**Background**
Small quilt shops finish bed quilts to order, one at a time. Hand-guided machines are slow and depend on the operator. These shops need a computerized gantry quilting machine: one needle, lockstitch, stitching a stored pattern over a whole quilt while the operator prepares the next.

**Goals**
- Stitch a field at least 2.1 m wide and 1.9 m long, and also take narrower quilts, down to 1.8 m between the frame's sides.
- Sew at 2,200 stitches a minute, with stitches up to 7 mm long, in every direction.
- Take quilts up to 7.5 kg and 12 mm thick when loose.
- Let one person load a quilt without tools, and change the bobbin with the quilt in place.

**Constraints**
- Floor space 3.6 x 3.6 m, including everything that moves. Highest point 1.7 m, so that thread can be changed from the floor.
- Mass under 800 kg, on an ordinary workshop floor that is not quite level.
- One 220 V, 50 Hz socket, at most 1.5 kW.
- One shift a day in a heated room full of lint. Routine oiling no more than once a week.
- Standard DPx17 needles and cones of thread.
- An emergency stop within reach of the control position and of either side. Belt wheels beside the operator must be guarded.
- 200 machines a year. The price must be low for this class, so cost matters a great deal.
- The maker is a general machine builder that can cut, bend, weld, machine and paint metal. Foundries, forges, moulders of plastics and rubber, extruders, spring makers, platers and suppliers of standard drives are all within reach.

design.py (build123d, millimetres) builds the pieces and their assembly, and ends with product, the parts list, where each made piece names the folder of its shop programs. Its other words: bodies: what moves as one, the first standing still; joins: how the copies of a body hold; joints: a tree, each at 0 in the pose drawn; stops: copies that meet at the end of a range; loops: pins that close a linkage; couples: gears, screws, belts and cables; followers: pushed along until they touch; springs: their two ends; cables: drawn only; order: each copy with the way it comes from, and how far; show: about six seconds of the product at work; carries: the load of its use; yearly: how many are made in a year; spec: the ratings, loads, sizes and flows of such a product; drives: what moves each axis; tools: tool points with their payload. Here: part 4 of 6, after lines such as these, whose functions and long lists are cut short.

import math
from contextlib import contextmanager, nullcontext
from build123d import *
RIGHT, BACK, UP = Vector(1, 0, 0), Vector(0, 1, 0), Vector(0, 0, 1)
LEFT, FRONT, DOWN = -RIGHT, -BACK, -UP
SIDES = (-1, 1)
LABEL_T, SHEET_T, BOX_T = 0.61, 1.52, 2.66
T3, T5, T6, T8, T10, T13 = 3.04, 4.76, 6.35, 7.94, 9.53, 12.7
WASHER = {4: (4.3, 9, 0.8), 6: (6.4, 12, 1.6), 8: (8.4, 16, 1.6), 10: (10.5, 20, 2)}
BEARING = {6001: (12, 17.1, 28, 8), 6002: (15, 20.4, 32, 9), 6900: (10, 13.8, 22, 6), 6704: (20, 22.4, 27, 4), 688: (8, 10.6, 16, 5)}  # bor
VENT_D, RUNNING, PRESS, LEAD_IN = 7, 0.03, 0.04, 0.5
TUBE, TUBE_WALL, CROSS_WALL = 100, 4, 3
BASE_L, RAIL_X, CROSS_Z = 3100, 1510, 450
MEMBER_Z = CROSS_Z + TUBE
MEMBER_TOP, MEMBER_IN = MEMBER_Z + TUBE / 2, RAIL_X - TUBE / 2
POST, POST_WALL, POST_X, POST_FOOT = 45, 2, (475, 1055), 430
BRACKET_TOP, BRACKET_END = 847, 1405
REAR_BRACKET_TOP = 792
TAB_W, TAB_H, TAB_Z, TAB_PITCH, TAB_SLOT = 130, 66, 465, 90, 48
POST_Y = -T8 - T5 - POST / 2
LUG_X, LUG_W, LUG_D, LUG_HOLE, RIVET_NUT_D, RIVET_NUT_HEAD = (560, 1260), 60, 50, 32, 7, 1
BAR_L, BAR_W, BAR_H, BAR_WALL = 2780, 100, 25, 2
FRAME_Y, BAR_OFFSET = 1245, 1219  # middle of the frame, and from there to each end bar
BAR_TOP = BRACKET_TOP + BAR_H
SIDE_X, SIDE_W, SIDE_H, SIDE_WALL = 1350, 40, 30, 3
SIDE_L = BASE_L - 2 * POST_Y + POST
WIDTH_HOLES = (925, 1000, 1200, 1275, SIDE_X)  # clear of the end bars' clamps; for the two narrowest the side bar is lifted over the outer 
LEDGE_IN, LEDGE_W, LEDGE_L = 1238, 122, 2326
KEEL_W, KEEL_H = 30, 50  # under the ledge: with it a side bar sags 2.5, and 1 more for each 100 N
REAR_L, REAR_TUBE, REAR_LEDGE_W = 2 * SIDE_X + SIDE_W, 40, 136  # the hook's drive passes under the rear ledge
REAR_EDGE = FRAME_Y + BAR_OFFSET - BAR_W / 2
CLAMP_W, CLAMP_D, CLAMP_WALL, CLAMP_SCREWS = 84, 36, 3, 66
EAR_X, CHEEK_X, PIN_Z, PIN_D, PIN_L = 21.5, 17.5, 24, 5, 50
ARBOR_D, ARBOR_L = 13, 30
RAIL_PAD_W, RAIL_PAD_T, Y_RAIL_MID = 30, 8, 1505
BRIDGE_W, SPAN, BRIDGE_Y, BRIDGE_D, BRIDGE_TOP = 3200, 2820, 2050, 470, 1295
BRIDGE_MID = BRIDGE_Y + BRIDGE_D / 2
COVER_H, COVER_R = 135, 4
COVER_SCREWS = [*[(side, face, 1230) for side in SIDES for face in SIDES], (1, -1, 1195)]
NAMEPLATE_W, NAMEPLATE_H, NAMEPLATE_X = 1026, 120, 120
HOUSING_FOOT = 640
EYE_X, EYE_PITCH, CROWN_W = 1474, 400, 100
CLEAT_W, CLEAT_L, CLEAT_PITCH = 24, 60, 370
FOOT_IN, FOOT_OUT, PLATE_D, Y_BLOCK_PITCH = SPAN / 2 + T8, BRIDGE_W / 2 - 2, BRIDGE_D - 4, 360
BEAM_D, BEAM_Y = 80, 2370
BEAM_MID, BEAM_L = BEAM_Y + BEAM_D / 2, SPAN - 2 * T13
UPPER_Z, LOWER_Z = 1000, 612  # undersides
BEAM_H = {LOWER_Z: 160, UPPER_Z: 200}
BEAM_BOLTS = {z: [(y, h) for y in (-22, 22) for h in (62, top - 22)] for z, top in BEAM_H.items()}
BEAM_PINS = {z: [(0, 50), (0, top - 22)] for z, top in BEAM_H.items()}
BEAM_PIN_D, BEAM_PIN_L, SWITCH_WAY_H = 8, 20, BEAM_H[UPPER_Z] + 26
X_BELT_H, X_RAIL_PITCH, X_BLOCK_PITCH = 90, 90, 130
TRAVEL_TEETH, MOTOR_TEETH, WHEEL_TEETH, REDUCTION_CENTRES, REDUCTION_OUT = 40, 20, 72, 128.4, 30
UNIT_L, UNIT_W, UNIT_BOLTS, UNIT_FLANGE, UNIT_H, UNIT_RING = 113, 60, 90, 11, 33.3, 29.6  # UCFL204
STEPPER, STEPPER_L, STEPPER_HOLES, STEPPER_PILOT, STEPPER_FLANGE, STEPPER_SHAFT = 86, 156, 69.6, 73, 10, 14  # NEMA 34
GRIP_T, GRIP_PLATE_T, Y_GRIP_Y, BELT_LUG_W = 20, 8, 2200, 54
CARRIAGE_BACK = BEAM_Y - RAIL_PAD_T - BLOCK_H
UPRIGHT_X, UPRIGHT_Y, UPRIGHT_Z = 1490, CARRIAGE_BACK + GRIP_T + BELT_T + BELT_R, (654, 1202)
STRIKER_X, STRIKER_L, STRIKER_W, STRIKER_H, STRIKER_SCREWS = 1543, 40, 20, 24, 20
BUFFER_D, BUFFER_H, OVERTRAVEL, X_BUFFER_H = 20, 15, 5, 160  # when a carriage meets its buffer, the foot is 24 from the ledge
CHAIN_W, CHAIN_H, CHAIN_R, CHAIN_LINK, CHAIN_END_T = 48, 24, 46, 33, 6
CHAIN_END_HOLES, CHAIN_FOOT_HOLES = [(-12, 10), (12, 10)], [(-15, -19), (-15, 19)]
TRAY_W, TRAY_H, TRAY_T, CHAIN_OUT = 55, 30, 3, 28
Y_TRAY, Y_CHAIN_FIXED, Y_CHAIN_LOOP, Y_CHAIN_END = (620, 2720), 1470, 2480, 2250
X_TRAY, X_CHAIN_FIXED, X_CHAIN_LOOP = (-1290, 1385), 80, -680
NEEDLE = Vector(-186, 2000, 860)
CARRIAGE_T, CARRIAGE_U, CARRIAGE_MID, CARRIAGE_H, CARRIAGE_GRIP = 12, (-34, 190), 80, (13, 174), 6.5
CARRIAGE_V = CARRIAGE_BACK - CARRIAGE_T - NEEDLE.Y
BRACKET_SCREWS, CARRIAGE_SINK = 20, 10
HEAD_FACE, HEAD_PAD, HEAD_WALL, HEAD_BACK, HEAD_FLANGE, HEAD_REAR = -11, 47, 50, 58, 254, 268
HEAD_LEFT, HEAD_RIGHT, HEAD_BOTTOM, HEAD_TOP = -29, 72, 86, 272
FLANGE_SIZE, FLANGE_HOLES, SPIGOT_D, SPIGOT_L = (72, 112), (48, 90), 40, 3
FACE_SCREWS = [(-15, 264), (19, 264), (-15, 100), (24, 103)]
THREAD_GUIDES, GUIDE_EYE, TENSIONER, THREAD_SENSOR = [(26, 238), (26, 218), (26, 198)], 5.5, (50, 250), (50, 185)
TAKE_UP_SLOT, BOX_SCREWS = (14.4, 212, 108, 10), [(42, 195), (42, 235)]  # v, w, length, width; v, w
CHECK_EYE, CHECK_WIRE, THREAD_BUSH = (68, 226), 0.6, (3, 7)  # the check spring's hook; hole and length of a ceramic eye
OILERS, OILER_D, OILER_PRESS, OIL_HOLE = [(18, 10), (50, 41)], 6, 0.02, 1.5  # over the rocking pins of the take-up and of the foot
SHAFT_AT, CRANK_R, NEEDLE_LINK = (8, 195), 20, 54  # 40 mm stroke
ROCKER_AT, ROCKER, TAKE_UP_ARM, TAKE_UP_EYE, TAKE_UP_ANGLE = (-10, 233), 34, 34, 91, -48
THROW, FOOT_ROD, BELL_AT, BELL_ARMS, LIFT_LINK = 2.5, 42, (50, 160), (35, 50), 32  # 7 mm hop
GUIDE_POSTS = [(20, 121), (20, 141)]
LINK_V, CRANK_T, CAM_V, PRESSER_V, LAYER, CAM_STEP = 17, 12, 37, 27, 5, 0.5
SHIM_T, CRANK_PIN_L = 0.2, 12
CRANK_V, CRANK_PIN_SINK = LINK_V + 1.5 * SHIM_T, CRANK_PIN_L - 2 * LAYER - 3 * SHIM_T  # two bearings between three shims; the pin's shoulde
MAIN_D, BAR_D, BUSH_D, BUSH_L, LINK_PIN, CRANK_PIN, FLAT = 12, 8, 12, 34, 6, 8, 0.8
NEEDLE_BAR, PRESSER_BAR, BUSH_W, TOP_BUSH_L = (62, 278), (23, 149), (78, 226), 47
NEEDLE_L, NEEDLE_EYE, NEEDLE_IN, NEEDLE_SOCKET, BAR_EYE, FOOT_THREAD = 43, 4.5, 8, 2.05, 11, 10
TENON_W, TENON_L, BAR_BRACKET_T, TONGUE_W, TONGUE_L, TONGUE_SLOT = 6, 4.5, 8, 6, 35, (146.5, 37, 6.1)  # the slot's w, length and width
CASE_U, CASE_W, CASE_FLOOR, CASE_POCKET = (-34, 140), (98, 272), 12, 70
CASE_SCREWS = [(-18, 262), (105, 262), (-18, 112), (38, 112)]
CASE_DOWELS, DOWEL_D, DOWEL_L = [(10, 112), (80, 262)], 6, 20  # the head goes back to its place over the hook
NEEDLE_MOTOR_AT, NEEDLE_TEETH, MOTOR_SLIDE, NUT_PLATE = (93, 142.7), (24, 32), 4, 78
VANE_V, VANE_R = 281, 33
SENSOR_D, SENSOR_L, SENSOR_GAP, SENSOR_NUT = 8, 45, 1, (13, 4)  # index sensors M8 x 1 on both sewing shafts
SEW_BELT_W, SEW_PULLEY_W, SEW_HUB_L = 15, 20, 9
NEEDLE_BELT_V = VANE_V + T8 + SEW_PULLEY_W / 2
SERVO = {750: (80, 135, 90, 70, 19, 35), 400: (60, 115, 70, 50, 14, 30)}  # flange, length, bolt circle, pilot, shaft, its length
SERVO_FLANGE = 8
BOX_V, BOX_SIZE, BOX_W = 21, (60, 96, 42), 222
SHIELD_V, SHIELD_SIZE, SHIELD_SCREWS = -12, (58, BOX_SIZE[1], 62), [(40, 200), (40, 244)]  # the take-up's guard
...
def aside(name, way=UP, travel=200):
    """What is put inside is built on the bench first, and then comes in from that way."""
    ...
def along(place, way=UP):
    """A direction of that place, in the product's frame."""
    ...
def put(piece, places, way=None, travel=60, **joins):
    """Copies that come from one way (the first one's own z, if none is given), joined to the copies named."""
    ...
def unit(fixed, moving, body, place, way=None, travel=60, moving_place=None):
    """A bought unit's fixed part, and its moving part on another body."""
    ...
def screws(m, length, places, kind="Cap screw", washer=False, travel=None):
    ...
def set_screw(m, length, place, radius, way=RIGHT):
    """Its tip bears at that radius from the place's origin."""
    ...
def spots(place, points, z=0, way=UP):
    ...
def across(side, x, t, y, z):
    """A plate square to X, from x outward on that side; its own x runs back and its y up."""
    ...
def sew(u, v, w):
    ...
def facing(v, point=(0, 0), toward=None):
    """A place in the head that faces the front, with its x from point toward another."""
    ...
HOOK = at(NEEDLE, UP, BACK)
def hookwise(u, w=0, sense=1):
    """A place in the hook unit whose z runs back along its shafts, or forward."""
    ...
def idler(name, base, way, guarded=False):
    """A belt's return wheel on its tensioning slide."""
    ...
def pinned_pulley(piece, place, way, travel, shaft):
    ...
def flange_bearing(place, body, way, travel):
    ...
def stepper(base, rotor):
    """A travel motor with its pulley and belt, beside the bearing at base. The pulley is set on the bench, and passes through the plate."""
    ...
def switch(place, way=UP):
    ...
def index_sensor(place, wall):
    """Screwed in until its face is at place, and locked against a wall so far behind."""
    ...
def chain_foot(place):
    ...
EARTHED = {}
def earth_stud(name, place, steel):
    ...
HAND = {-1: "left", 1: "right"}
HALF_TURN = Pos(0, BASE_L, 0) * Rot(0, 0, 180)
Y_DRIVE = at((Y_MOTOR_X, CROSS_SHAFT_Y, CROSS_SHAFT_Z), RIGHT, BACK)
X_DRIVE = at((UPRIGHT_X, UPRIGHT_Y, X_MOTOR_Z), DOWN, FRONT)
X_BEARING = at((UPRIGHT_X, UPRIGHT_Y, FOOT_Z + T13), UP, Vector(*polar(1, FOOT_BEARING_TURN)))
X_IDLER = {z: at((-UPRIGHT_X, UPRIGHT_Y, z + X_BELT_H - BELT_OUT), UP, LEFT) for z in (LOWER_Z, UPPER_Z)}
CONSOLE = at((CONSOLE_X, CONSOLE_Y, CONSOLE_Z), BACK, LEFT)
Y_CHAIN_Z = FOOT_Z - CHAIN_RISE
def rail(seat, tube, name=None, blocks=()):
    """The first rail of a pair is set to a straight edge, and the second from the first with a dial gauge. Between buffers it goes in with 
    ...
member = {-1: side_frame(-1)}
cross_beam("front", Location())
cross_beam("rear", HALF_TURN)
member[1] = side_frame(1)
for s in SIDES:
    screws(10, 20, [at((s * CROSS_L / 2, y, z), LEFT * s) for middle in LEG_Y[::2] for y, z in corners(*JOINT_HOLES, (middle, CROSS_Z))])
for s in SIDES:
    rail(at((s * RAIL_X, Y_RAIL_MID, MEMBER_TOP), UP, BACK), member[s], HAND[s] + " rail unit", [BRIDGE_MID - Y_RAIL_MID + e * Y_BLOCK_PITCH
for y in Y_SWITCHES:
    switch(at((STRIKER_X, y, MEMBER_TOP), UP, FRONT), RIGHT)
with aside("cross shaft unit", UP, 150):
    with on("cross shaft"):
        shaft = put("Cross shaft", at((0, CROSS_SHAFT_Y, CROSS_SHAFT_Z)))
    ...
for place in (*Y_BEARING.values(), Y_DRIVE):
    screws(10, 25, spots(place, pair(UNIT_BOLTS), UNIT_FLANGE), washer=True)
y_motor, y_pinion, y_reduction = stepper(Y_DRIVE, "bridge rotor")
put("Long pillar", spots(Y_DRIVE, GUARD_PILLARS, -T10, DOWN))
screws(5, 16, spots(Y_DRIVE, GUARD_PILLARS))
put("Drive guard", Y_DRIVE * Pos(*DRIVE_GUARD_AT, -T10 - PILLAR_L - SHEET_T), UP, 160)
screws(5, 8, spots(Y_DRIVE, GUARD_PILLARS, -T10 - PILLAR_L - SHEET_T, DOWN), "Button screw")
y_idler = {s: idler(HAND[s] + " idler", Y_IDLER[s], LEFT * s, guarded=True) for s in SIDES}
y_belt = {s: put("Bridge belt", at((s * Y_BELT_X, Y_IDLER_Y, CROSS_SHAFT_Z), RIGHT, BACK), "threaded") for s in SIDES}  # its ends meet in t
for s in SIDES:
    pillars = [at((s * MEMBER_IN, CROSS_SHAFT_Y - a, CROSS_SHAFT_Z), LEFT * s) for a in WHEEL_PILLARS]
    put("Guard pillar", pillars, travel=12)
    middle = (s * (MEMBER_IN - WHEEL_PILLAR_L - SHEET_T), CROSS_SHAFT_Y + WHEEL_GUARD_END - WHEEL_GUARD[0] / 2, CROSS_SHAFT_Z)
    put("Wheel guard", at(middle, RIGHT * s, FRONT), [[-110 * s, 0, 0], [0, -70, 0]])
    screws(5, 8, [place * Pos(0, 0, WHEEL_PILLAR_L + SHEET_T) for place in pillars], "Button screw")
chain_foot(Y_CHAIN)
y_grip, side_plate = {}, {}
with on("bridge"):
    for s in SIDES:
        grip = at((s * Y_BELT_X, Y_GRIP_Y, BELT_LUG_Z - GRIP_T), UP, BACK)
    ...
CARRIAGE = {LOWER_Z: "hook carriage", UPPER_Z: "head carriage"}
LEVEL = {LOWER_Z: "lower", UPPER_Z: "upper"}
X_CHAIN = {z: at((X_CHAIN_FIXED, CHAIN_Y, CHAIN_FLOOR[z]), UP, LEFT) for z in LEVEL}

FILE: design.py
with on("bridge"):
    for z in LEVEL:
        with aside(LEVEL[z] + " beam unit", BACK, 300):
            beam = put(LEVEL[z].capitalize() + " beam", at((0, BEAM_MID, z + BEAM_H[z] / 2)))
            ends = {s: put("Beam end" if z == LOWER_Z else "Upper beam end", across(s, BEAM_L / 2, T13, BEAM_MID, z), RIGHT * s, weld=beam) for s in SIDES}
            put("Beam tray", at((X_CHAIN_FIXED, BEAM_Y + BEAM_D, CHAIN_FLOOR[z] - TRAY_T)), BACK, weld=beam)
            for e in SIDES:
                rail(at((0, BEAM_Y, z + X_BELT_H + e * X_RAIL_PITCH / 2), FRONT), beam)
            with on(CARRIAGE[z]):
                for u, h in X_BLOCKS:
                    put("Rail block", at((NEEDLE.X + u, BEAM_Y - RAIL_PAD_T, z + h), FRONT), RIGHT, 1700)
        for s in SIDES:
            screws(10, 20, [at((s * FOOT_IN, BEAM_MID + y, z + h), RIGHT * s) for y, h in BEAM_BOLTS[z]])
            put("Beam pin", [at((s * (FOOT_IN - BEAM_PIN_L), BEAM_MID + y, z + h), RIGHT * s) for y, h in BEAM_PINS[z]], travel=25, press=[side_plate[s], ends[s]])
        stop = Vector(SPAN / 2, CARRIAGE_BACK - CARRIAGE_T / 2, z + X_BUFFER_H)
        put("Buffer post", at(stop + LEFT * SPAN, RIGHT), travel=12)
        put("Buffer", at(stop + LEFT * (SPAN - BUFFER_POST_L), RIGHT), travel=12)
        put("Buffer", at(stop, LEFT), travel=12)
        put("Bridge grommet", at((SPAN / 2, CHAIN_Y, CHAIN_FLOOR[z] + 16), RIGHT), travel=15, snap=side_plate[1])
    for s in SIDES:
        put("Bridge grommet", at((s * SPAN / 2, BEAM_MID, UPPER_Z + SWITCH_WAY_H), RIGHT * s), travel=15, snap=side_plate[s])
    for x, y, way in X_SWITCHES:
        switch(at((x, BEAM_MID + y, UPPER_Z + BEAM_H[UPPER_Z]), UP, RIGHT * way))
    with aside("upright shaft unit", RIGHT, 200):
        with on("upright shaft"):
            shaft = put("Upright shaft", at((UPRIGHT_X, UPRIGHT_Y, 0), LEFT, UP))
            x_pulley = {z: pinned_pulley("Travel pulley", at((UPRIGHT_X, UPRIGHT_Y, z + X_BELT_H), -way, FRONT), way, 150, shaft) for z, way in zip(LEVEL, (DOWN, UP))}
        flange_bearing(X_BEARING, "upright shaft", DOWN, 50)
        flange_bearing(X_DRIVE, "upright shaft", UP, 110)
        with on("upright shaft"):
            x_wheel = pinned_pulley("Reduction pulley", X_DRIVE * at((0, 0, -REDUCTION_OUT), DOWN), UP, 60, shaft)
    screws(10, 25, spots(X_DRIVE, pair(UNIT_BOLTS), UNIT_FLANGE), washer=True)
    for piece, z in (("Washer M10", UNIT_FLANGE), ("Cap screw M10x25", UNIT_FLANGE + WASHER[10][2])):
        put(piece, spots(X_BEARING, pair(UNIT_BOLTS), z), [[0, 0, 120], [200, 0, 0]])
    x_motor, x_pinion, x_reduction = stepper(X_DRIVE, "carriage rotor")
    x_idler = {z: idler(LEVEL[z] + " idler", X_IDLER[z], [[0, 0, 30], [-200, 0, 0]]) for z in LEVEL}
x_grip, x_belt = {}, {}
for z, body in CARRIAGE.items():
    plate = at((NEEDLE.X, CARRIAGE_BACK, z), FRONT)
    grip = plate * Pos(CARRIAGE_MID, X_BELT_H, -GRIP_T)
    tow = at((X_CHAIN_END, CHAIN_Y, TOW_Z[z]), UP, LEFT)
    bracket = at((X_CHAIN_END, CARRIAGE_BACK - CARRIAGE_T / 2, TOW_Z[z]))
    with on("bridge"):
        unit("Carriage drag chain", "Chain end", body, X_CHAIN[z], moving_place=tow)
        chain_foot(X_CHAIN[z])
    with on(body):
        x_grip[z] = put("Belt clamp", grip)
        with on("bridge"):
            x_belt[z] = put("Carriage belt", at((-UPRIGHT_X, UPRIGHT_Y, z + X_BELT_H)), "threaded")  # its ends meet in the clamp
        put("Belt block", grip)
        carrier = put(body.capitalize() + " plate", plate)
        screws(5, 12, spots(plate, BLOCK_SCREWS, CARRIAGE_GRIP))
        screws(5, 35, spots(plate, GRIP_SCREWS, CARRIAGE_GRIP))
        if z == UPPER_Z:
            put("Dowel pin", spots(plate, HEAD_DOWELS, CARRIAGE_T - DOWEL_L / 2), travel=15, press=carrier)
            put("Bracket riser", bracket * Pos(0, 0, -RISER_H))
        put("Chain bracket", bracket)
        screws(5, 55 if z == UPPER_Z else 12, spots(bracket, pair(BRACKET_SCREWS), T3))
        screws(5, 8, spots(tow, CHAIN_END_HOLES, T3), "Button screw")


def sewing_pulley(piece, place, way, radius):
    with aside(piece.lower() + " with its screw", way, 60):
        wheel = put(piece, place)
        set_screw(5, 5, place * Pos(0, 0, (SEW_PULLEY_W + SEW_HUB_L) / 2), radius)
    return wheel


# Hook unit
ARM = facing(CARRIAGE_V, ARM_AT)
with on("hook carriage"):
    with aside("hook arm weldment", FRONT):
        arm = put("Hook arm", at(sew(ARM_AT[0], ARM_NOSE, ARM_AT[1]), UP, BACK))
        put("Arm flange", ARM, BACK, weld=arm)
        put("Hook pad", HOOK * Pos(0, 0, HOOK_BASE - HOOK_PAD_T), weld=arm)
        earth_stud("hook carriage", at(sew(ARM_AT[0] + ARM_SIZE[0] / 2, CARRIAGE_V - 100, ARM_AT[1]), RIGHT), arm)
    screws(8, 20, spots(ARM, corners(*ARM_BOLTS), T10))
    with aside("hook unit", LEFT):
        cradle = put("Hook casting", HOOK)
        felt = put("Oil felt", HOOK * Pos(0, 0, WELL_W), travel=70, glue=cradle)
        put("Oil wick", hookwise(WICK_U), UP, 70, press=felt)
        with aside("hook spindle", BACK, 90):
            with on("hook shaft"):
                shaft = put("Hook shaft", hookwise(0, HOOK_W))
            for u in (HOOK_SEAT, HOOK_REAR - BEARING[6900][3]):
                _, inner = unit("Bearing 6900 outer ring", "Bearing 6900 inner ring", "hook shaft", hookwise(u, HOOK_W), travel=100)
                JOINS.append([inner, shaft, "press"])
                if u == HOOK_SEAT:
                    put("Bearing sleeve", hookwise(u + BEARING[6900][3], HOOK_W), travel=100)
        lug = HOOK * at((FLAG_U, -HOOK_PLATE_W / 2, HOOK_W), FRONT)
        with aside("hook motor plate with its lug", BACK, 60):
            put("Sensor lug", lug, weld=put("Hook motor plate", hookwise(HOOK_REAR)))
        screws(5, 16, spots(hookwise(HOOK_REAR), HOOK_PLATE_SCREWS, T6))
        place = hookwise(HOOK_REAR, HOOK_MOTOR_W, -1)
        hook_motor = unit("Hook motor", "Hook motor rotor", "hook rotor", place)
        screws(5, 16, spots(place, servo_holes(400), SERVO_FLANGE))
        with on("hook rotor"):
            hook_pinion = sewing_pulley("Hook motor pulley", hookwise(HOOK_BELT_U, HOOK_MOTOR_W, -1), BACK, SERVO[400][4] / 2)
        with on("hook shaft"):
            put("Hook collar", hookwise(HOOK_REAR, HOOK_W))
            hook_wheel = put("Hook pulley", hookwise(HOOK_BELT_U, HOOK_W) * Rot(180, 0, 0), BACK)
            put("Flag screw", hookwise(FLAG_U, HOOK_W) * at((HOOK_D / 2 - FLAT + FLAG_L, 0, 0), RIGHT), travel=FLAG_L + 3)
        hook_belt = put("Hook belt", hookwise(HOOK_BELT_U, HOOK_MOTOR_W) * Rot(0, 0, 90), "threaded")  # it slips over the hook's pulley, which has no flanges
        wall = HOOK_PLATE_W / 2 - FLAG_R - FLAG_GAP
        hook_index = index_sensor(lug * Pos(0, 0, -wall), wall + T6)
        put("Long post", [hookwise(HOOK_REAR + T6, w) for w in GUARD_POSTS])
        put("Hook guard", hookwise(GUARD_U, GUARD_W, -1), BACK)
        screws(4, 8, [hookwise(GUARD_U, w) for w in GUARD_POSTS], "Button screw")
        with aside("rotary hook with its screws", FRONT, 90):
            timed = Rot(0, 0, 90 + 2 * LOOP_TIMING - HOOK_POINT)
            basket, _ = unit("Bobbin basket", "Rotary hook", "hook shaft", hookwise(0, HOOK_W), moving_place=hookwise(0, HOOK_W) * timed)
            with on("hook shaft"):
                for angle in HOOK_SCREW_ANGLES:
                    set_screw(4, 4, hookwise(19, HOOK_W) * timed, HOOK_D / 2, Vector(*polar(1, angle)))
        put("Basket finger", HOOK * Pos(0, 0, HOOK_STEP))
        screws(3, 8, spots(HOOK, FINGER_SCREWS, HOOK_STEP + T3), "Button screw")
        put("Needle plate", HOOK * Pos(0, 0, -T3))
        screws(3, 8, spots(HOOK, THROAT_SCREWS, -0.04), "Countersunk screw")
        with aside("bobbin in its case", FRONT, 60):
            put("Bobbin case", hookwise(0, HOOK_W), clamp=basket)  # its latch catches in a groove of the basket's post
            put("Bobbin", hookwise(0, HOOK_W), travel=15)
    screws(6, 20, spots(HOOK, HOOK_BOLTS, HOOK_BASE + HOOK_LUG_T), washer=True)


# Brackets and cloth frame
def bracket(end, turn, top, s):
    with aside(f"{end} bracket {HAND[s]}", along(turn, FRONT)):
        corner = Vector(s * POST_X[0], POST_Y, top - POST / 2)
        tube = put("Bracket top", turn * at(corner, UP, RIGHT * s))
        posts = [put(f"{end} inner post".capitalize(), turn * at(corner, LEFT * s, DOWN), DOWN, weld=tube),
                 put(f"{end} outer post".capitalize(), turn * at((s * POST_X[1], POST_Y, POST_FOOT), RIGHT, UP), DOWN, weld=tube)]
        for upright, x in zip(posts, POST_X):
            put("Bracket tab", turn * at((s * x, -T8, TAB_Z), FRONT), along(turn, BACK), weld=upright)
        if end == "front":
            put("Bar lug", [at((s * x, POST_Y + POST / 2, top - RIVET_NUT_HEAD - T8)) for x in LUG_X], BACK, weld=tube)
        put("Slide nut", turn * at((s * SIDE_X, POST_Y, top - POST_WALL)), along(turn, RIGHT * s), 120)
        put("Bracket plug", turn * at((s * BRACKET_END, POST_Y, top - POST / 2), RIGHT * s), press=tube)
    screws(8, 16, [turn * at((s * x, -T8 - T5, z), FRONT) for x, z in PAD_BOLTS], "Hexagon bolt", washer=True)


def clamp_nuts(row, z=0, way=UP):
    return [spot for place in CLAMP_ROWS[row] for spot in spots(place, pair(CLAMP_SCREWS), z, way)]


for s in SIDES:
    bracket("front", Location(), BRACKET_TOP, s)
    bracket("rear", HALF_TURN, REAR_BRACKET_TOP, s)
with aside("front bar with its nuts", UP, 60):
    bars = [put("Front bar", at((0, FRAME_Y - BAR_OFFSET, BAR_TOP - BAR_H / 2)))]
    put("Rivet nut", [at((s * x, LUG_Y, BRACKET_TOP), DOWN) for x in LUG_X for s in SIDES], travel=15, crimp=bars[0])
    put("Flush rivet nut", clamp_nuts("front"), travel=15, crimp=bars[0])
screws(5, 20, [at((s * x, LUG_Y, BRACKET_TOP - RIVET_NUT_HEAD - T8), DOWN) for x in LUG_X for s in SIDES])
for s in SIDES:
    put("Front spacer", at((s * SIDE_X, KNOB_Y[0], BRACKET_TOP)))
    put("Rear spacer", at((s * SIDE_X, KNOB_Y[2], REAR_BRACKET_TOP)))
    with aside(HAND[s] + " side bar weldment", [[0, 0, 56], [0, -3300, 0]]):
        bar = put("Side bar", at((s * SIDE_X, BASE_L / 2, BAR_TOP + SIDE_H / 2), UP, BACK))
        put("Side bar sleeve", [at((s * SIDE_X, y, BAR_TOP)) for y in KNOB_Y], weld=bar)
        with aside(HAND[s] + " ledge with its nuts", DOWN, 60):
            bars.append(put("Clamp ledge", at((s * LEDGE_IN, FRAME_Y, BAR_TOP if s > 0 else BAR_TOP - T3), DOWN * s, BACK), weld=bar))
            put("Clinch nut", clamp_nuts(s, -T3, DOWN), travel=10, press=bars[-1])
        put("Ledge keel", at((s * (LEDGE_IN + LEDGE_W - KEEL_W / 2), FRAME_Y, BAR_TOP - T3 - KEEL_H / 2), UP, BACK), DOWN, weld=bars[-1])
        for e in SIDES:
            put("Side bar plug", at((s * SIDE_X, (BASE_L + e * SIDE_L) / 2, BAR_TOP + SIDE_H / 2), BACK * e), press=bar)
    put("Short knob", at((s * SIDE_X, KNOB_Y[0], BAR_TOP + SIDE_H)), travel=75)
    put("Long knob", at((s * SIDE_X, KNOB_Y[2], BAR_TOP + SIDE_H)), travel=130)
REAR_Z = BAR_TOP - T3 - REAR_TUBE
with aside("rear bar weldment", BACK, 300):
    bar = put("Rear bar", at((0, KNOB_Y[1], REAR_Z + REAR_TUBE / 2)))
    for x in [s * x for x in WIDTH_HOLES for s in SIDES]:
        crush_sleeve = put("Rear bar sleeve", at((x, KNOB_Y[1], REAR_Z)), weld=bar)
        put("Weld nut", at((x, KNOB_Y[1], REAR_Z), DOWN), weld=crush_sleeve)
    bars.append(put("Rear ledge", at((0, REAR_EDGE, BAR_TOP - T3)), weld=bar))
put("Middle knob", [at((s * SIDE_X, KNOB_Y[1], BAR_TOP + SIDE_H)) for s in SIDES], [[0, 0, 83], [0, 300, 0]])

# Clamps and quilt
CLAMPS = []
for k, place in enumerate(CLAMP_PLACES, 1):
    with aside(f"clamp {k} unit", UP, 60):
        base = put("Clamp base", place)
        with aside(f"spring {k} on its arbor", UP, 45):
            spring = put("Clamp spring", place * at((0, 0, PIN_Z), RIGHT, BACK))
            put("Spring arbor", place * at((-ARBOR_L / 2, 0, PIN_Z), RIGHT), travel=35)
        with on(f"clamp lever {k}"):
            lever = put("Clamp lever", place, travel=45)
        put("Clamp pin", place * at((-PIN_L / 2, 0, PIN_Z), RIGHT), press=base)
    screws(4, 12 if place in CLAMP_ROWS["front"] else 6 if place in CLAMP_ROWS["rear"] else 8, spots(place, pair(CLAMP_SCREWS), CLAMP_WALL), "Button screw")
    CLAMPS.append((k, place, base, spring, lever))
put("Quilt", QUILT_AT, "threaded", rests=bars)  # it is spread by hand, and the clamps grip its rim

# Needle head
FLOAT = (LAYER - T5) / 2
MAIN = at(sew(SHAFT_AT[0], 0, SHAFT_AT[1]), BACK)
CASE = facing(CARRIAGE_V)
FACE = facing(HEAD_FACE)
LIFTER = at(sew(HEAD_LEFT, *LIFTER_AT), LEFT)


def crank_bearing(eye, layer):
    """A ball bearing in an eye on the crank pin; the layers count from the crank."""
    outer, _ = unit("Bearing 688 outer ring", "Bearing 688 inner ring", "main shaft", facing(CRANK_V - layer * (LAYER + SHIM_T) - SHIM_T, CRANK_PIN_AT), travel=10)
    JOINS.append([outer, eye, "press"])


def crank_shim(layer):
    with on("main shaft"):
        put("Shim ring", facing(CRANK_V - layer * (LAYER + SHIM_T), CRANK_PIN_AT))

with on("head carriage"):
    with aside("head unit", [[0, -60, 0], [0, 0, 400]]):
        head = put("Head casting", at(NEEDLE))
        put("Bar bush", [at(sew(0, v, BUSH_W[0])) for v in (0, PRESSER_V)], DOWN, 45, press=head)
        put("Ball oiler", [at(sew(*point, HEAD_TOP + 1)) for point in OILERS], travel=10, press=head)
        with on("lifting crank"):
            put("Lifting crank", facing(HEAD_PAD - FLOAT, BELL_AT, ROD_END), travel=70)
        put("Link screw", facing(HEAD_PAD, BELL_AT), travel=70)
        with aside("main shaft unit", FRONT, 340), on("main shaft"):
            shaft = put("Main shaft", MAIN)
            inner, outer = unit("Bearing 6001 inner ring", "Bearing 6001 outer ring", "head carriage", MAIN * Pos(0, 0, HEAD_PAD), FRONT)
            JOINS.extend([[outer, head, "press"], [inner, shaft, "press"]])
            put("Shaft spacer", MAIN * Pos(0, 0, HEAD_PAD - LAYER), FRONT)
            with aside("eccentric with its rod", FRONT, 40):
                cam = put("Foot eccentric", MAIN * Pos(THROW, 0, CRANK_V + CRANK_T))
                with aside("foot rod with its bearing", BACK, 15), on("foot rod"):
                    foot_rod = put("Foot rod", facing(CAM_V + LAYER - FLOAT, CAM_AT, ROD_END))
                    outer, inner = unit("Bearing 6704 outer ring", "Bearing 6704 inner ring", "main shaft", MAIN * Pos(THROW, 0, CAM_V + CAM_STEP), travel=15)
                JOINS.extend([[outer, foot_rod, "press"], [inner, cam, "press"]])
            put("Needle crank", facing(CRANK_V + CRANK_T, SHAFT_AT), travel=20)
            for v in (CRANK_V + CRANK_T / 2, CAM_V - CAM_HUB_L / 2):
                set_screw(5, 8, MAIN * Pos(0, 0, v), MAIN_D / 2 - FLAT)
        outer, inner = unit("Bearing 6001 outer ring", "Bearing 6001 inner ring", "main shaft", MAIN * Pos(0, 0, MAIN_SHOULDERS[1]))
        JOINS.extend([[outer, head, "press"], [inner, shaft, "press"]])
        with aside("presser stud with its link", FRONT, 70):
            with on("lifting stud"):
                lifting_stud = put("Bar stud", at(sew(0, PRESSER_V, PRESSER_STUD_AT[1]), BACK))
            with on("lifting link"):
                put("Lifting link", facing(CAM_V + LAYER, BELL_TIP, PRESSER_STUD_AT), BACK, 15)
        with on("lifting crank"):
            put("Link screw", [facing(CAM_V + LAYER + FLOAT, point) for point in (ROD_END, BELL_TIP)], travel=70)
        with on("presser bar"):
            bar_bracket = put("Bar bracket", at(sew(0, PRESSER_V, BAR_BRACKET_W), UP, LEFT), [[13, 0, 0], [0, -70, 0]])
            with aside("presser bar with its foot", DOWN, 80):
                foot = at(sew(0, 0, PRESSER_BAR[0] - T5), UP, BACK)
                put("Foot cup", foot, DOWN, 15, press=put("Foot arm", foot))
                put("Presser bar", at(sew(0, PRESSER_V, PRESSER_BAR[0]), UP, FRONT))
                screws(4, 10, spots(foot, [(PRESSER_V, 0)], 0, DOWN), "Button screw", washer=True)
                with on("head carriage"):
                    presser_spring = put("Presser spring", at(sew(0, PRESSER_V, PRESSER_BAR[0])), travel=130)
            set_screw(5, 5, at(sew(0, PRESSER_V, BAR_BRACKET_W + BAR_BRACKET_T / 2)), TENON_W / 2, FRONT)
        put("Washer M6", LIFTER)
        with on("foot lifter"):
            lifter = put("Foot lifter", at(sew(HEAD_LEFT - WASHER[6][2] - BOX_T, *LIFTER_AT), RIGHT, BACK), LEFT)
        lifter_washer = put("Wave washer", LIFTER * Pos(0, 0, WASHER[6][2] + BOX_T))
        put("Link screw", LIFTER)
        lifter_stop = put("Cap screw M4x6", at(sew(HEAD_LEFT, *LIFTER_STOP), LEFT))
        put("Rocker post", facing(HEAD_PAD, ROCKER_AT), travel=70)  # drawn to 14 N m
        put("Short post", [facing(HEAD_PAD, point) for point in GUIDE_POSTS], travel=70)
        put("Slide guide", facing(HEAD_PAD - SHORT_POST))
        screws(4, 12, spots(facing(HEAD_PAD - SHORT_POST), GUIDE_POSTS, T5), "Button screw")
        crank_shim(0)
        swung_in = {"turn": {"at": sew(HEAD_RIGHT - 3, *TAKE_UP_SLOT[:2]), "axis": UP, "angle": 30}, "path": [[-52, -30, 0]]}
        with aside("take-up lever with its bearing", swung_in), on("take-up lever"):
            place = facing(LINK_V - FLOAT, CRANK_PIN_AT, TAKE_UP_KNEE)
            lever = put("Take-up lever", place)
            crank_bearing(lever, 0)
        with on("take-up lever"):
            put("Thread bush", place * Pos(*LEVER_EYE, T5 / 2), glue=lever)
        crank_shim(1)
        with on("take-up rocker"):
            put("Take-up rocker", facing(LINK_V - LAYER - FLOAT, ROCKER_AT, TAKE_UP_KNEE))
        put("Link screw", facing(HEAD_PAD - LONG_POST, ROCKER_AT))
        with on("take-up lever"):
            put("Link screw", facing(LINK_V - LAYER, TAKE_UP_KNEE))
        with aside("needle link with its bearing", FRONT, 60), on("needle link"):
            crank_bearing(put("Needle link", facing(LINK_V - LAYER - FLOAT, CRANK_PIN_AT, NEEDLE_STUD_AT)), 1)
        crank_shim(2)
        with on("main shaft"):
            put("Crank pin", facing(CRANK_V + CRANK_PIN_SINK, CRANK_PIN_AT))
        put("Top bush", at(sew(0, 0, BUSH_W[1])), press=head)
        with on("needle bar"):
            put("Bar stud", at(sew(0, 0, NEEDLE_STUD_AT[1]), BACK), FRONT)
            bar = put("Needle bar", at(sew(0, 0, NEEDLE_BAR[0])), travel=230)
            put("Thread bush", at(sew(0, 0, NEEDLE_BAR[0] + BAR_EYE), RIGHT), glue=bar)
            set_screw(4, 4, at(sew(0, 0, NEEDLE_STUD_AT[1])), (BAR_D - RUNNING) / 2, FRONT)
            put("Needle", at(sew(0, 0, NEEDLE_BAR[0] + NEEDLE_IN), UP, BACK), DOWN)
            set_screw(3, 3, at(sew(0, 0, NEEDLE_BAR[0] + NEEDLE_IN / 2)), 1, LEFT)
        put("Belt case", CASE, BACK)
        screws(8, 25, spots(CASE, corners(*FLANGE_HOLES, SHAFT_AT), CASE_T - CASE_FLOOR, DOWN))
        place = at(sew(NEEDLE_MOTOR_AT[0], HEAD_REAR, NEEDLE_MOTOR_AT[1]), FRONT, UP)
        with aside("needle motor with its pulley", [[0, -45, 0], [120, 0, 0]]):
            needle_motor = unit("Needle motor", "Needle motor rotor", "needle rotor", place)
            with on("needle rotor"):
                needle_pinion = sewing_pulley("Needle motor pulley", place * Pos(0, 0, HEAD_REAR - NEEDLE_BELT_V), BACK, SERVO[750][4] / 2)
        put("Motor nut plate", place * Pos(0, 0, -CASE_FLOOR - T5), BACK)
        put("Cap screw M5x25", spots(place, servo_holes(750), SERVO_FLANGE), [[0, -170, 0], [150, 0, 0]])
        with on("main shaft"):
            for v in (HEAD_END, HEAD_END + LAYER):
                put("Shaft spacer", MAIN * Pos(0, 0, v))
            with aside("balance vane with its screw", BACK, 60):
                put("Balance vane", facing(VANE_V + T8, SHAFT_AT))
                set_screw(5, 8, MAIN * Pos(0, 0, VANE_V + T8 / 2), MAIN_D / 2 - FLAT)  # a key reaches it through the sensor's hole
            main_wheel = sewing_pulley("Main pulley", MAIN * Pos(0, 0, NEEDLE_BELT_V), BACK, MAIN_D / 2 - FLAT)
        needle_belt = put("Needle belt", facing(NEEDLE_BELT_V, NEEDLE_MOTOR_AT, SHAFT_AT), "threaded")  # it slips over the main pulley, which has no flanges
        needle_index = index_sensor(at(sew(SHAFT_AT[0] - VANE_R - SENSOR_GAP, VANE_V + T8 / 2, SHAFT_AT[1]), LEFT), SHAFT_AT[0] - VANE_R - SENSOR_GAP - CASE_U[0])
        put("Face plate", FACE)
        screws(4, 12, spots(FACE, FACE_SCREWS, T5), "Button screw")
        put("Thread guide", spots(FACE, THREAD_GUIDES, T5))
        for point, out in SIDE_GUIDES:
            put("Thread guide", at(NEEDLE + point, out, BACK), travel=10)
        place = FACE * Pos(*TENSIONER, T5) * Rot(0, 0, heading(TENSIONER, CHECK_EYE))
        unit("Thread tensioner", "Check spring", "head carriage", place)
        put("Thread sensor", spots(FACE, [THREAD_SENSOR], T5))
    for point in reversed(CASE_SCREWS):
        put("Cap screw M6x60", spots(CASE, [point], CASE_T), [[0, -63, 0], [150 if point[0] > HEAD_RIGHT else -150, 0, 0]])

    # Thread stand and lamp
    MAST = at(sew(*MAST_AT, BOX_W + BOX_SIZE[1] / 2))
    with aside("head box with the mast", RIGHT, 100):
        box = put("Head box", at(sew(BOX_U, BOX_V, BOX_W), BACK, LEFT))
        put("Mast block", at(sew(0, 0, BOX_W + BOX_SIZE[1] / 2 - BOX_T - T8)), BACK, weld=box)
        earth_stud("head carriage", at(sew(BOX_U + 10, BOX_V + BOX_T, BOX_W), BACK), box)
        mast = put("Thread mast", MAST)
        screws(6, 20, [MAST * at((0, 0, -BOX_T - T8), DOWN)])
    put("Button screw M5x8", [at(sew(HEAD_RIGHT + BOX_T, v, w), RIGHT) for v, w in BOX_SCREWS], [[11, 0, 0], [0, 45, 0], [120, 0, 0]])
    flank = HEAD_RIGHT + BOX_SIZE[0] + SHEET_T
    put("Take-up guard", at(sew(flank - SHIELD_SIZE[0] / 2, SHIELD_V, BOX_W), BACK, LEFT), RIGHT)
    screws(4, 6, [at(sew(flank, v, w), RIGHT) for v, w in SHIELD_SCREWS], "Button screw")
    with aside("cone stand", UP, 330):
        tray = put("Cone tray", at(sew(*MAST_AT, TRAY_LEVEL), UP, Vector(*polar(1, heading(MAST_AT, TRAY_AT)))))
        put("Tray collar", at(sew(*MAST_AT, TRAY_LEVEL - COLLAR_H)), DOWN, weld=tray)
        put("Cone pin", at(sew(*TRAY_AT, TRAY_LEVEL + T3)))
        screws(4, 10, [at(sew(*TRAY_AT, TRAY_LEVEL), DOWN)], "Button screw")
    set_screw(5, 5, at(sew(*MAST_AT, TRAY_LEVEL - COLLAR_H + 5)), MAST_D / 2, FRONT)
    THREAD_ARM = MAST * at((MAST_D / 2, 0, THREAD_ARM_H), UP, LEFT)
    arm = put("Thread arm", THREAD_ARM, LEFT, 20)
    set_screw(4, 4, MAST * Pos(0, 0, THREAD_ARM_H), 3, FRONT)
    put("Thread eyelet", [THREAD_ARM * Pos(x, 0, 3) for x in THREAD_EYES], DOWN, 10, glue=arm)
    put("Mast cap", MAST * Pos(0, 0, MAST_L), travel=20, press=mast)
    put("Thread cone", at(sew(*TRAY_AT, TRAY_LEVEL + T3)), [[0, 0, 100], [0, -100, 0]], rests=tray)
    put("Work lamp", at(sew(HEAD_LEFT, *LAMP_AT), LEFT, FRONT), magnet=head)

# Covers
with on("bridge"):
    for s in SIDES:
        with aside(HAND[s] + " housing with its stop button", RIGHT * s, 220):
            put("End housing", at((s * BRIDGE_W / 2, BRIDGE_MID, HOUSING_FOOT + HOUSING_H / 2), LEFT * s, FRONT * s))
            button = at((s * BRIDGE_W / 2, BRIDGE_MID, BRIDGE_STOP_Z), LEFT * s)
            put("Emergency stop button", button, RIGHT * s)
            put("Button nut", button * Pos(0, 0, SHEET_T))
        screws(5, 8, [at((s * BRIDGE_W / 2, y, CLEAT_Z), RIGHT * s) for _, y in pair(0, CLEAT_PITCH, (0, BRIDGE_MID))], "Button screw")
        put("Lifting eye", [at((s * EYE_X, y, BRIDGE_TOP)) for _, y in pair(0, EYE_PITCH, (0, BRIDGE_MID))])
    cover = put("Top cover", at((0, BRIDGE_MID, BRIDGE_TOP)), UP, 400)
    for e in SIDES:
        screws(5, 8, [at((s * (SPAN - CLEAT_L) / 2, BRIDGE_MID + e * BRIDGE_D / 2, z), BACK * e) for s, face, z in COVER_SCREWS if face == e], "Button screw")
    put("Nameplate", at((NAMEPLATE_X, BRIDGE_Y, BRIDGE_TOP - COVER_H / 2 - 3), FRONT), UP, 400, glue=cover)

# Console
CONSOLE_FACE = CONSOLE * Pos(0, 0, -CONSOLE_SIZE[2] - SHEET_T)
put("Console grommet", CONSOLE * Pos(*CONSOLE_CABLE_AT), travel=10, snap="Console back-1")
put("Long pillar", spots(CONSOLE, corners(*CONSOLE_POSTS), 0, DOWN))
screws(5, 8, spots(CONSOLE, corners(*CONSOLE_POSTS), T3), "Button screw")
with aside("console front", FRONT, 100):
    put("Console cover", CONSOLE_FACE)
    put("Touch panel", CONSOLE_FACE * Pos(*SCREEN_AT), FRONT)
    screws(4, 8, spots(CONSOLE_FACE, corners(*SCREEN_SCREWS, SCREEN_AT), SHEET_T), "Button screw")
    put("Emergency stop button", CONSOLE_FACE * Pos(*STOP_AT), FRONT)
    put("Start button", CONSOLE_FACE * Pos(*START_AT), FRONT)
    put("Button nut", spots(CONSOLE_FACE, [STOP_AT, START_AT], SHEET_T))
screws(5, 8, spots(CONSOLE_FACE, corners(*CONSOLE_POSTS), 0, DOWN), "Button screw")
WINDER = at((RAIL_X, CONSOLE_POST_Y - POST / 2, WINDER_Z), FRONT)
put("Flush rivet nut", spots(WINDER, pair(0, WINDER_SCREWS)), travel=15, crimp="Console post-1")
put("Bobbin winder", WINDER)
screws(4, 12, spots(WINDER, pair(0, WINDER_SCREWS), 3), "Button screw")

# Cabinet
CABINET = at((CABINET_X, CABINET_Y + CABINET_D / 2, CABINET_Z))
PANEL = at((CABINET_X, PANEL_Y, CABINET_MID), FRONT)
DOOR = at((CABINET_X, CABINET_Y - SHEET_T, CABINET_MID), BACK, LEFT)
HINGE_AT = Vector(CABINET_X + DOOR_W / 2 + DOOR_GAP / 2, CABINET_Y - SHEET_T - HINGE_D / 2 - 1, CABINET_MID)
BOARD = PANEL * Pos(*BOARD_AT, BOARD_OFF)
MAIN_SWITCH = CABINET * at((CABINET_W / 2, *MAIN_SWITCH_AT), RIGHT)
FAN = CABINET * at((CABINET_W / 2, *FAN_AT), RIGHT)
with aside("cabinet unit", [[-200, 0, 0], [0, -700, 0]]):
    shell = put("Cabinet shell", CABINET)
    put("Clinch nut", spots(FAN, corners(*FAN_SCREWS), -SHEET_T, DOWN), travel=10, press=shell)
    earth_stud("cabinet", CABINET * Pos(EARTH_AT[0], 0, SHEET_T), shell)
    front = put("Cabinet front", at((CABINET_X, CABINET_Y, CABINET_MID), FRONT), weld=shell)
    put("Lock keeper", DOOR * at((DOOR_W / 2 + 8, LOCK_AT[1], 0), RIGHT, BACK), BACK, weld=front)
    door_stops = put("Door stop", [DOOR * at((DOOR_W / 2 + DOOR_GAP, y, 0), FRONT) for y in DOOR_STOPS], BACK, weld=front)
    put("Cabinet lid", CABINET * at((0, -LID_SHIFT, CABINET_H + SHEET_T), DOWN), UP, weld=shell)
    put("Cabinet foot", spots(CABINET, corners(CABINET_W - 70, CABINET_D - CABINET_FOOT[1]), -CABINET_Z / 2), DOWN, weld=shell)
    back = at((CABINET_X, CABINET_Y + CABINET_D + SHEET_T, CABINET_MID), FRONT)
    put("Cover cleat", spots(back, corners(*BACK_SCREWS), SHEET_T), BACK, weld=shell)
    with on("door"):
        door = put("Cabinet door", DOOR, FRONT)
        earth_stud("door", DOOR * Pos(60 - DOOR_W / 2, EARTH_AT[1], SHEET_T), door)
    for e in SIDES:
        pin_half, socket_half = unit("Hinge pin half", "Hinge socket half", "door", at(HINGE_AT + UP * (e * HINGE_PITCH / 2)), FRONT, 20)
        JOINS.extend([[pin_half, front, "weld"], [socket_half, door, "weld"]])
    with on("door"):
        unit("Lock body", "Lock plug", "lock", DOOR * Pos(*LOCK_AT), FRONT)
        put("Lock nut", DOOR * Pos(*LOCK_AT, SHEET_T))
    with on("lock"):
        put("Lock cam", DOOR * Pos(*LOCK_AT))
        screws(4, 8, [DOOR * Pos(*LOCK_AT, 18.5)], "Button screw")
    put("Outlet gland", CABINET * at((CABINET_W / 2, *OUTLET_AT), RIGHT))
    put("Outlet nut", CABINET * at((CABINET_W / 2 - SHEET_T, *OUTLET_AT), LEFT))
    put("Cable gland", CABINET * at((-CABINET_W / 2, *GLAND_AT), LEFT))
    put("Gland nut", CABINET * at((SHEET_T - CABINET_W / 2, *GLAND_AT), RIGHT))
    put("Main switch", MAIN_SWITCH)
    put("Button screw M4x8", spots(MAIN_SWITCH, corners(*MAIN_SWITCH_SCREWS), -SHEET_T, DOWN), [[-100, 0, 0], [0, 500, 0]])
    put("Filter fan", FAN)
    screws(4, 12, spots(FAN, corners(*FAN_SCREWS), FAN_FRAME_T), "Button screw")
    with aside("back with the switchgear", BACK, 200):
        put("Mounting panel", PANEL * Pos(0, 0, -T5))
        put("Panel pillar", spots(PANEL, corners(*PANEL_POSTS), -T5, DOWN))
        screws(5, 12, spots(PANEL, corners(*PANEL_POSTS)), "Button screw")
        for piece, points in (("Stepper drive", STEP_DRIVES), ("Servo drive", SERVO_DRIVES), ("Motion controller", [CONTROLLER_AT]), ("Stepper supply", [SUPPLY_AT])):
            put(piece, spots(PANEL, points))
        screws(4, 8, spots(PANEL, [point for centre in PANEL_UNITS for point in pair(0, DRIVE_SCREWS, centre)], 3), "Button screw")
        din = put("DIN rail", PANEL * Pos(*DIN_AT))
        for piece, (x, _, _) in DIN_UNITS.items():
            put(piece, PANEL * Pos(DIN_AT[0] + x, DIN_AT[1]), RIGHT, 270, clamp=din)
        screws(4, 6, spots(PANEL, pair(DIN_SCREWS, 0, DIN_AT), 1), "Button screw")
        put("Earth stud", PANEL * Pos(*EARTH_AT))
        put("Board pillar", spots(PANEL, corners(*BOARD_HOLES, BOARD_AT)))
        put("Interface board", BOARD)
        screws(3, 8, spots(BOARD, corners(*BOARD_HOLES), BOARD_T), "Button screw")
        put("Cabinet back", back, BACK)
        screws(5, 8, spots(back, corners(*PANEL_POSTS), 0, DOWN), "Button screw")
    screws(5, 8, spots(back, corners(*BACK_SCREWS), 0, DOWN), "Button screw")


# Wiring

CABLES, CABLE_RISE = [], 27


def cable(d, stations, finish="black rubber", radius=55):
    """A cable round the corners given; a body's name among them says what carries the corners that follow."""
    body, corners_ = "frame", []
    for station in stations:
        if isinstance(station, str):
            body = station
        else:
            corners_.append((body, Vector(station)))
    legs = [b - a for (_, a), (_, b) in zip(corners_, corners_[1:])]
    through = [[*corners_[0], legs[0].normalized()]]
    for (body, point), before, after in zip(corners_[1:], legs, legs[1:]):
        a, b = before.normalized(), after.normalized()
        reach = min(radius * math.tan(math.radians(a.get_angle(b)) / 2), before.length / 2, after.length / 2)
        for spot, way in ((point - a * reach, a), (point + b * reach, b)):
            if (spot - through[-1][1]).length > 0.5:
                through.append([body, spot, way])
    CABLES.append({"d": d, "finish": finish, "through": [*through, [*corners_[-1], legs[-1].normalized()]]})


def terminal(centre, x, y, depth):
    return (PANEL * Pos(centre[0] + x, centre[1] + y, depth)).position


def strip(centre, depth, y):
    return terminal(centre, -11, y, depth + 12)


def on_rail(piece, x, y):
    place, _, depth = DIN_UNITS[piece]
    return terminal(DIN_AT, place + x, y, depth - 20)


def on_board(socket_at):
    return terminal(BOARD_AT, *socket_at, BOARD_OFF + BOARD_T)


def jumper(d, a, b, finish="black rubber"):
    duct = PANEL_Y - 185
    cable(d, [a, (a.X, duct, a.Z), (b.X, duct, b.Z), b], finish, 20)


OUTLET = (CABINET * Pos(CABINET_W / 2, *OUTLET_AT)).position


def out_of_cabinet(start, y, z):
    return [start, (start.X, OUTLET.Y + y, start.Z), OUTLET + (-35, y, z), OUTLET + (-12, y, z), OUTLET + (24, y, z)]


def to_bridge(start, a, b):
    """Through the side chain, a off its middle and b over it, and up into the right housing."""
    x, low, turn, riser = Y_CHAIN_X + a, Y_CHAIN_Z + CHAIN_H / 2 + b, Y_CHAIN_LOOP + CHAIN_R - b, Vector(Y_CHAIN_X - 14 + a, Y_CHAIN_END - 68 + b, 0)
    high = low + 2 * (CHAIN_R - b)
    return [*out_of_cabinet(start, -b, -a), (x, OUTLET.Y - b, OUTLET.Z - a), (x, OUTLET.Y - b, low), (x, Y_CHAIN_FIXED, low), (x, turn, low), (x, turn, high),
            "bridge", (x, Y_CHAIN_END - 20, high), riser + UP * high], riser


def along_beam(riser, z, c):
    """From the right housing through a beam's chain, c off its middle, and up behind the carriage."""
    y, low = CHAIN_Y + c, CHAIN_FLOOR[z] + CHAIN_H / 2
    high, turn, out = low + 2 * CHAIN_R, X_CHAIN_LOOP - CHAIN_R, X_CHAIN_END + 70 + c
    return [riser + UP * (low + 4), (riser.X, y, low + 4), (SPAN / 2 - 20, y, low + 4), (X_CHAIN_FIXED + 60, y, low), (turn, y, low), (turn, y, high),
            CARRIAGE[z], (X_CHAIN_END - 20, y, high), (X_CHAIN_END + 22, y, high), (out, y, high + CABLE_RISE), (out, CARRIAGE_BACK - 50, high + CABLE_RISE)]


def to_carriage(start, a, b, z, c):
    way, riser = to_bridge(start, a, b)
    return way + along_beam(riser, z, c)


OVER_HEAD = CHAIN_FLOOR[UPPER_Z] + CHAIN_H / 2 + 2 * CHAIN_R + CABLE_RISE - NEEDLE.Z
for d, y, plug, a, c, finish in ((7, 40, 48, -12, -13, "black rubber"), (6, -20, 18, 12, 13, "grey rubber")):  # power and encoder, at opposite sides of the chains
    v = HEAD_REAR - SERVO[750][1] + plug
    cable(d, [*to_carriage(strip(SERVO_DRIVES[0], 135, y), a, 4, UPPER_Z, c), sew(NEEDLE_MOTOR_AT[0], v, OVER_HEAD), sew(NEEDLE_MOTOR_AT[0], v, NEEDLE_MOTOR_AT[1] + 54)], finish)
    end, way = sew(44, HOOK_REAR - SERVO[400][1] + plug, HOOK_MOTOR_W), to_carriage(strip(SERVO_DRIVES[1], 135, y), a, -4, LOWER_Z, c)
    drop = Vector(*way[-1][:2], end.Z)
    cable(d, [*way, drop, (drop.X, end.Y, end.Z), end], finish)
lead = needle_index + LEFT * 24
cable(3, [*to_carriage(on_board(BOARD_INPUTS[8]), 2, 0, UPPER_Z, 7), (lead.X, lead.Y, NEEDLE.Z + OVER_HEAD), lead, needle_index], "grey rubber")
way, lead = to_carriage(on_board(BOARD_INPUTS[9]), 6, 0, LOWER_Z, 5), hook_index + RIGHT * 24
cable(3, [*way, (lead.X, lead.Y, way[-1][2]), lead, hook_index], "grey rubber")
cable(3, [*to_carriage(on_board(BOARD_LAMP), 2, 4, UPPER_Z, -3), sew(-45, 110, OVER_HEAD), sew(-45, 110, LAMP_AT[1]), sew(HEAD_LEFT - 4, LAMP_AT[0] + 15, LAMP_AT[1])])
cable(3, [*to_carriage(on_board(BOARD_INPUTS[6]), 6, 4, UPPER_Z, 3), sew(110, 100, OVER_HEAD), sew(110, 100, 158), sew(100, -18, 158), sew(85, -18, THREAD_SENSOR[1]), sew(THREAD_SENSOR[0] + 9, -18, THREAD_SENSOR[1])])
way, riser = to_bridge(strip(STEP_DRIVES[1], 97, 40), -4, 4)
motor_end = (X_DRIVE * Pos(REDUCTION_CENTRES, 0, STEPPER_L)).position
cable(7, [*way, riser + UP * (motor_end.Z - 70), motor_end + DOWN * 70, motor_end])
way, riser = to_bridge(on_rail("Safety relay", 0, 32), 16.5, 0)
x, high = BRIDGE_W / 2 - 30, UPPER_Z + SWITCH_WAY_H
cable(4, [*way, riser + UP * BRIDGE_STOP_Z, (x, BRIDGE_MID - 10, BRIDGE_STOP_Z)])
half = [(x, BRIDGE_MID, BRIDGE_STOP_Z + 10), (x, BRIDGE_MID, high), (x, BEAM_MID + 10, high), (SPAN / 2 - 15, BEAM_MID + 10, high), (SPAN / 2 - 70, BEAM_MID + 31, high - 23)]
cable(4, ["bridge", *half, *[(-x, y, z) for x, y, z in half[::-1]]])
earth, stud = terminal(EARTH_AT, 0, 0, EARTH_H), EARTHED["bridge"]
way, riser = to_bridge(earth, -6, -4)
cable(3, [*way, riser + UP * (stud.Z - 90), (riser.X, stud.Y, stud.Z - 90), (riser.X, stud.Y, stud.Z), stud], "green rubber")
for z, out in ((UPPER_Z, BACK * 40), (LOWER_Z, RIGHT * 50)):
    way, end = along_beam(Vector(stud.X + 40, stud.Y, 0), z, 0)[1:], EARTHED[CARRIAGE[z]]
    drop = Vector(*way[-1][:2], end.Z) if z == LOWER_Z else Vector(end.X, (end + out).Y, way[-1][2])
    cable(3, ["bridge", stud, stud + RIGHT * 40, *way, drop, end + out, end], "green rubber")
for k, (x, y, sense) in enumerate(X_SWITCHES):
    way, riser = to_bridge(on_board(BOARD_INPUTS[3 + k]), 4 * k - 2, -4)
    high, top, lane = UPPER_Z + SWITCH_WAY_H - 8, UPPER_Z + BEAM_H[UPPER_Z] + 6, BEAM_MID + (y * 1.8 or 18)
    cable(3, [*way, riser + UP * high, (riser.X, BEAM_MID + y / 3, high), (SPAN / 2 - 15, BEAM_MID + y / 3, high), (SPAN / 2 - 70, lane, top),
              (x - 70 * sense, lane, top), (x - 55 * sense, BEAM_MID + y, top), (x - 15 * sense, BEAM_MID + y, top)], "grey rubber")
UNDER_MEMBER = MEMBER_Z - TUBE / 2 - 8

for k, y in enumerate(Y_SWITCHES):
    x, outside, top = MEMBER_IN - 4 - 4 * k, MEMBER_IN + TUBE + 3, MEMBER_TOP + 6
    tail = 40 + (y if y < Y_TRAY[0] else Y_TRAY[1])
    cable(3, [*out_of_cabinet(on_board(BOARD_INPUTS[k]), 12, 4 * k - 12), OUTLET + (60, 12, 4 * k - 12), (OUTLET.X + 60, OUTLET.Y + 12, UNDER_MEMBER), (x, OUTLET.Y + 50, UNDER_MEMBER),
              (x, tail, UNDER_MEMBER), (outside, tail, UNDER_MEMBER), (outside, tail, top), (STRIKER_X, tail, top), (STRIKER_X, y + 15, top)], "grey rubber", 20)
motor_end = (Y_DRIVE * Pos(REDUCTION_CENTRES, 0, STEPPER_L)).position
cable(7, [*out_of_cabinet(strip(STEP_DRIVES[0], 97, 40), 13, 4), OUTLET + (80, 13, 4), (OUTLET.X + 80, OUTLET.Y + 13, UNDER_MEMBER - 10), (MEMBER_IN - 8, 700, UNDER_MEMBER - 10),
          (MEMBER_IN - 8, BASE_L - 140, UNDER_MEMBER - 10), (motor_end.X + 100, BASE_L - 140, UNDER_MEMBER - 10), (motor_end.X + 100, BASE_L - 140, motor_end.Z), motor_end + RIGHT * 100, motor_end])
inlet = (CONSOLE * Pos(*CONSOLE_CABLE_AT)).position
for d, start, k, button in ((6, strip(CONTROLLER_AT, 45, 55), 1, None), (4, on_rail("Safety relay", -6, 32), 0, STOP_AT), (4, on_rail("Safety relay", 6, 32), -1, START_AT)):
    x, y, hole = RAIL_X + TUBE / 2 + 12, TUBE + 20 + 7 * k, inlet + UP * (7 * k)
    way = [*out_of_cabinet(start, -13, 7 * k), OUTLET + (70, -13, 7 * k), (x, y, OUTLET.Z + 7 * k), (x, y, MEMBER_TOP + 50), (hole.X, y, hole.Z)]
    if button:
        end = (CONSOLE_FACE * Pos(button[0], button[1] + 10, 32)).position
        cable(d, [*way, hole + FRONT * 14, hole + (0, -14, -50), end], radius=13)
    else:
        cable(d, [*way, (hole.X, (CONSOLE_FACE * Pos(0, 0, 32)).position.Y, hole.Z)])
lead = (WINDER * Pos(20, -49, 20)).position
cable(3, [*out_of_cabinet(on_rail("Control supply", 6, 32), -9, -15), OUTLET + (70, -9, -15), (x + 8, TUBE + 20, OUTLET.Z - 15), (x + 8, TUBE + 20, MEMBER_TOP + 50), lead + DOWN * 60, lead])
gland, feed = (CABINET * Pos(-CABINET_W / 2, *GLAND_AT)).position, on_rail("Main breaker", 0, 32)
line, load = [(MAIN_SWITCH * Pos(0, y, -50)).position for y in (12, -12)]
PLUG_AT = Vector(1150, 720, 14)
cable(8, [PLUG_AT, PLUG_AT + (-380, 0, -10), gland + (-230, 160, -226), gland + (-230, 160, 90), gland + (-130, 0, 0), (feed.X, gland.Y, gland.Z), (feed.X, line.Y, line.Z), line], radius=90)
cable(8, [load, (feed.X + 100, load.Y, load.Z), (feed.X, load.Y + 100, feed.Z), feed])
jumper(3, on_rail("Main breaker", 10, 32), earth, "green rubber")
cable(3, [earth, earth + FRONT * 150, EARTHED["door"] + BACK * 80, "door", EARTHED["door"]], "green rubber")
cable(3, [earth, (earth.X, EARTHED["cabinet"].Y, earth.Z), EARTHED["cabinet"]], "green rubber")
cable(3, [*out_of_cabinet(earth, 12, 12), (RAIL_X, OUTLET.Y + 12, OUTLET.Z + 12), EARTHED["frame"] + BACK * 80, EARTHED["frame"]], "green rubber", 20)
jumper(5, on_rail("Main breaker", 0, -32), on_rail("Mains filter", 0, -32), "brown rubber")
jumper(5, on_rail("Mains filter", 10, 32), on_rail("Drive contactor", 0, -32), "brown rubber")
jumper(5, on_rail("Mains filter", -10, 32), on_rail("Control supply", 0, -32), "brown rubber")
for x, centre, depth in ((-14, SERVO_DRIVES[0], 135), (0, SERVO_DRIVES[1], 135), (14, SUPPLY_AT, 125)):
    jumper(5, on_rail("Drive contactor", x, 32), strip(centre, depth, -55), "brown rubber")
for y, centre in zip((-25, -5), STEP_DRIVES):
    jumper(5, strip(SUPPLY_AT, 125, y), strip(centre, 97, -55), "red rubber")
for x, load in ((-12, on_rail("Safety relay", 6, -32)), (0, strip(CONTROLLER_AT, 45, -55)), (12, on_board(BOARD_POWER))):
    jumper(4, on_rail("Control supply", x, 32), load, "red rubber")
for y, finish in ((32, "red rubber"), (36, "black rubber")):
    jumper(2, on_rail("Control supply", -6, y), (FAN * Pos(-FAN_SIZE / 2, y, 20 - FAN_DEPTH)).position, finish)
jumper(3, on_rail("Safety relay", -6, -32), on_rail("Drive contactor", -14, -32), "blue rubber")
jumper(3, on_rail("Safety relay", 0, -32), on_board(BOARD_INPUTS[7]), "blue rubber")
jumper(4, strip(CONTROLLER_AT, 45, -40), on_board(BOARD_HEADER), "grey rubber")
for y, centre in zip((-20, 0, 15, 30), STEP_DRIVES + SERVO_DRIVES):
    jumper(4, strip(CONTROLLER_AT, 45, y), strip(centre, 97 if centre in STEP_DRIVES else 135, 10), "grey rubber")
put("Mains plug", at(PLUG_AT))

# The needle thread: cone, two eyelets, three guides, tensioner, sensor, check spring; up to the take-up lever and back between two guides; down the flank, through the bar, to the needle
near, far = [(THREAD_ARM * Pos(x, 0, 0)).position for x in THREAD_EYES[:2]]
take_up = polar(TAKE_UP_EYE, heading(CRANK_PIN_AT, TAKE_UP_KNEE) + TAKE_UP_ANGLE, CRANK_PIN_AT)
run, needle_eye, bar_eye = HEAD_FACE - T5 - GUIDE_EYE, NEEDLE_BAR[0] + NEEDLE_IN + NEEDLE_EYE - NEEDLE_L, NEEDLE_BAR[0] + BAR_EYE
rise, fall, flank = [NEEDLE + point + out * GUIDE_EYE for point, out in SIDE_GUIDES]
down_flank = BACK.cross(SIDE_GUIDES[2][1])
cable(0.5, ["head carriage", sew(TRAY_AT[0], TRAY_AT[1] + 30, TRAY_LEVEL + T3 + CONE_H), far + DOWN * 12, far + UP * 7, near + UP * 7, near + DOWN * 12,
            sew(HEAD_RIGHT - 4, run, TRAY_LEVEL), sew(THREAD_GUIDES[0][0], run, THREAD_GUIDES[0][1] + 20), sew(THREAD_GUIDES[2][0], run, THREAD_GUIDES[2][1] - 7),
            sew(THREAD_GUIDES[2][0] + 7, run, THREAD_GUIDES[2][1] - 7), sew(TENSIONER[0] - 4, run, TENSIONER[1] + 4), sew(TENSIONER[0] + 4, run, TENSIONER[1] + 4),
            *[sew(THREAD_SENSOR[0] + 6 * s, run, THREAD_SENSOR[1] - 6) for s in SIDES], *[sew(CHECK_EYE[0] + 1.5 * s, run, CHECK_EYE[1] + 1) for s in SIDES],
            (rise.X, NEEDLE.Y + run, rise.Z - 8), rise + DOWN * 7, rise + UP * 7,
            sew(take_up[0], LINK_V - 9, take_up[1]), "take-up lever", sew(take_up[0], LINK_V - 3, take_up[1])], "#e0622a plastic", 3)
cable(0.5, ["take-up lever", sew(take_up[0], LINK_V - 3, take_up[1]), "head carriage", fall + UP * 7, fall + DOWN * 7, flank - down_flank * 7, flank + down_flank * 7,
            "needle bar", sew(BAR_D, 0, bar_eye), sew(-BAR_D / 2 - 3, 0, bar_eye), sew(0, -3, needle_eye + 8), sew(0, -0.6, needle_eye)], "#e0622a plastic", 3)


WHITE, GREEN, RED = "#e9eae6 paint", "#46a012 paint", "#a8321f paint"
S235, DC01, AL, C45, BRONZE = "mild steel S235", "steel DC01", "aluminium 6061-T6", "steel C45", "phosphor bronze"
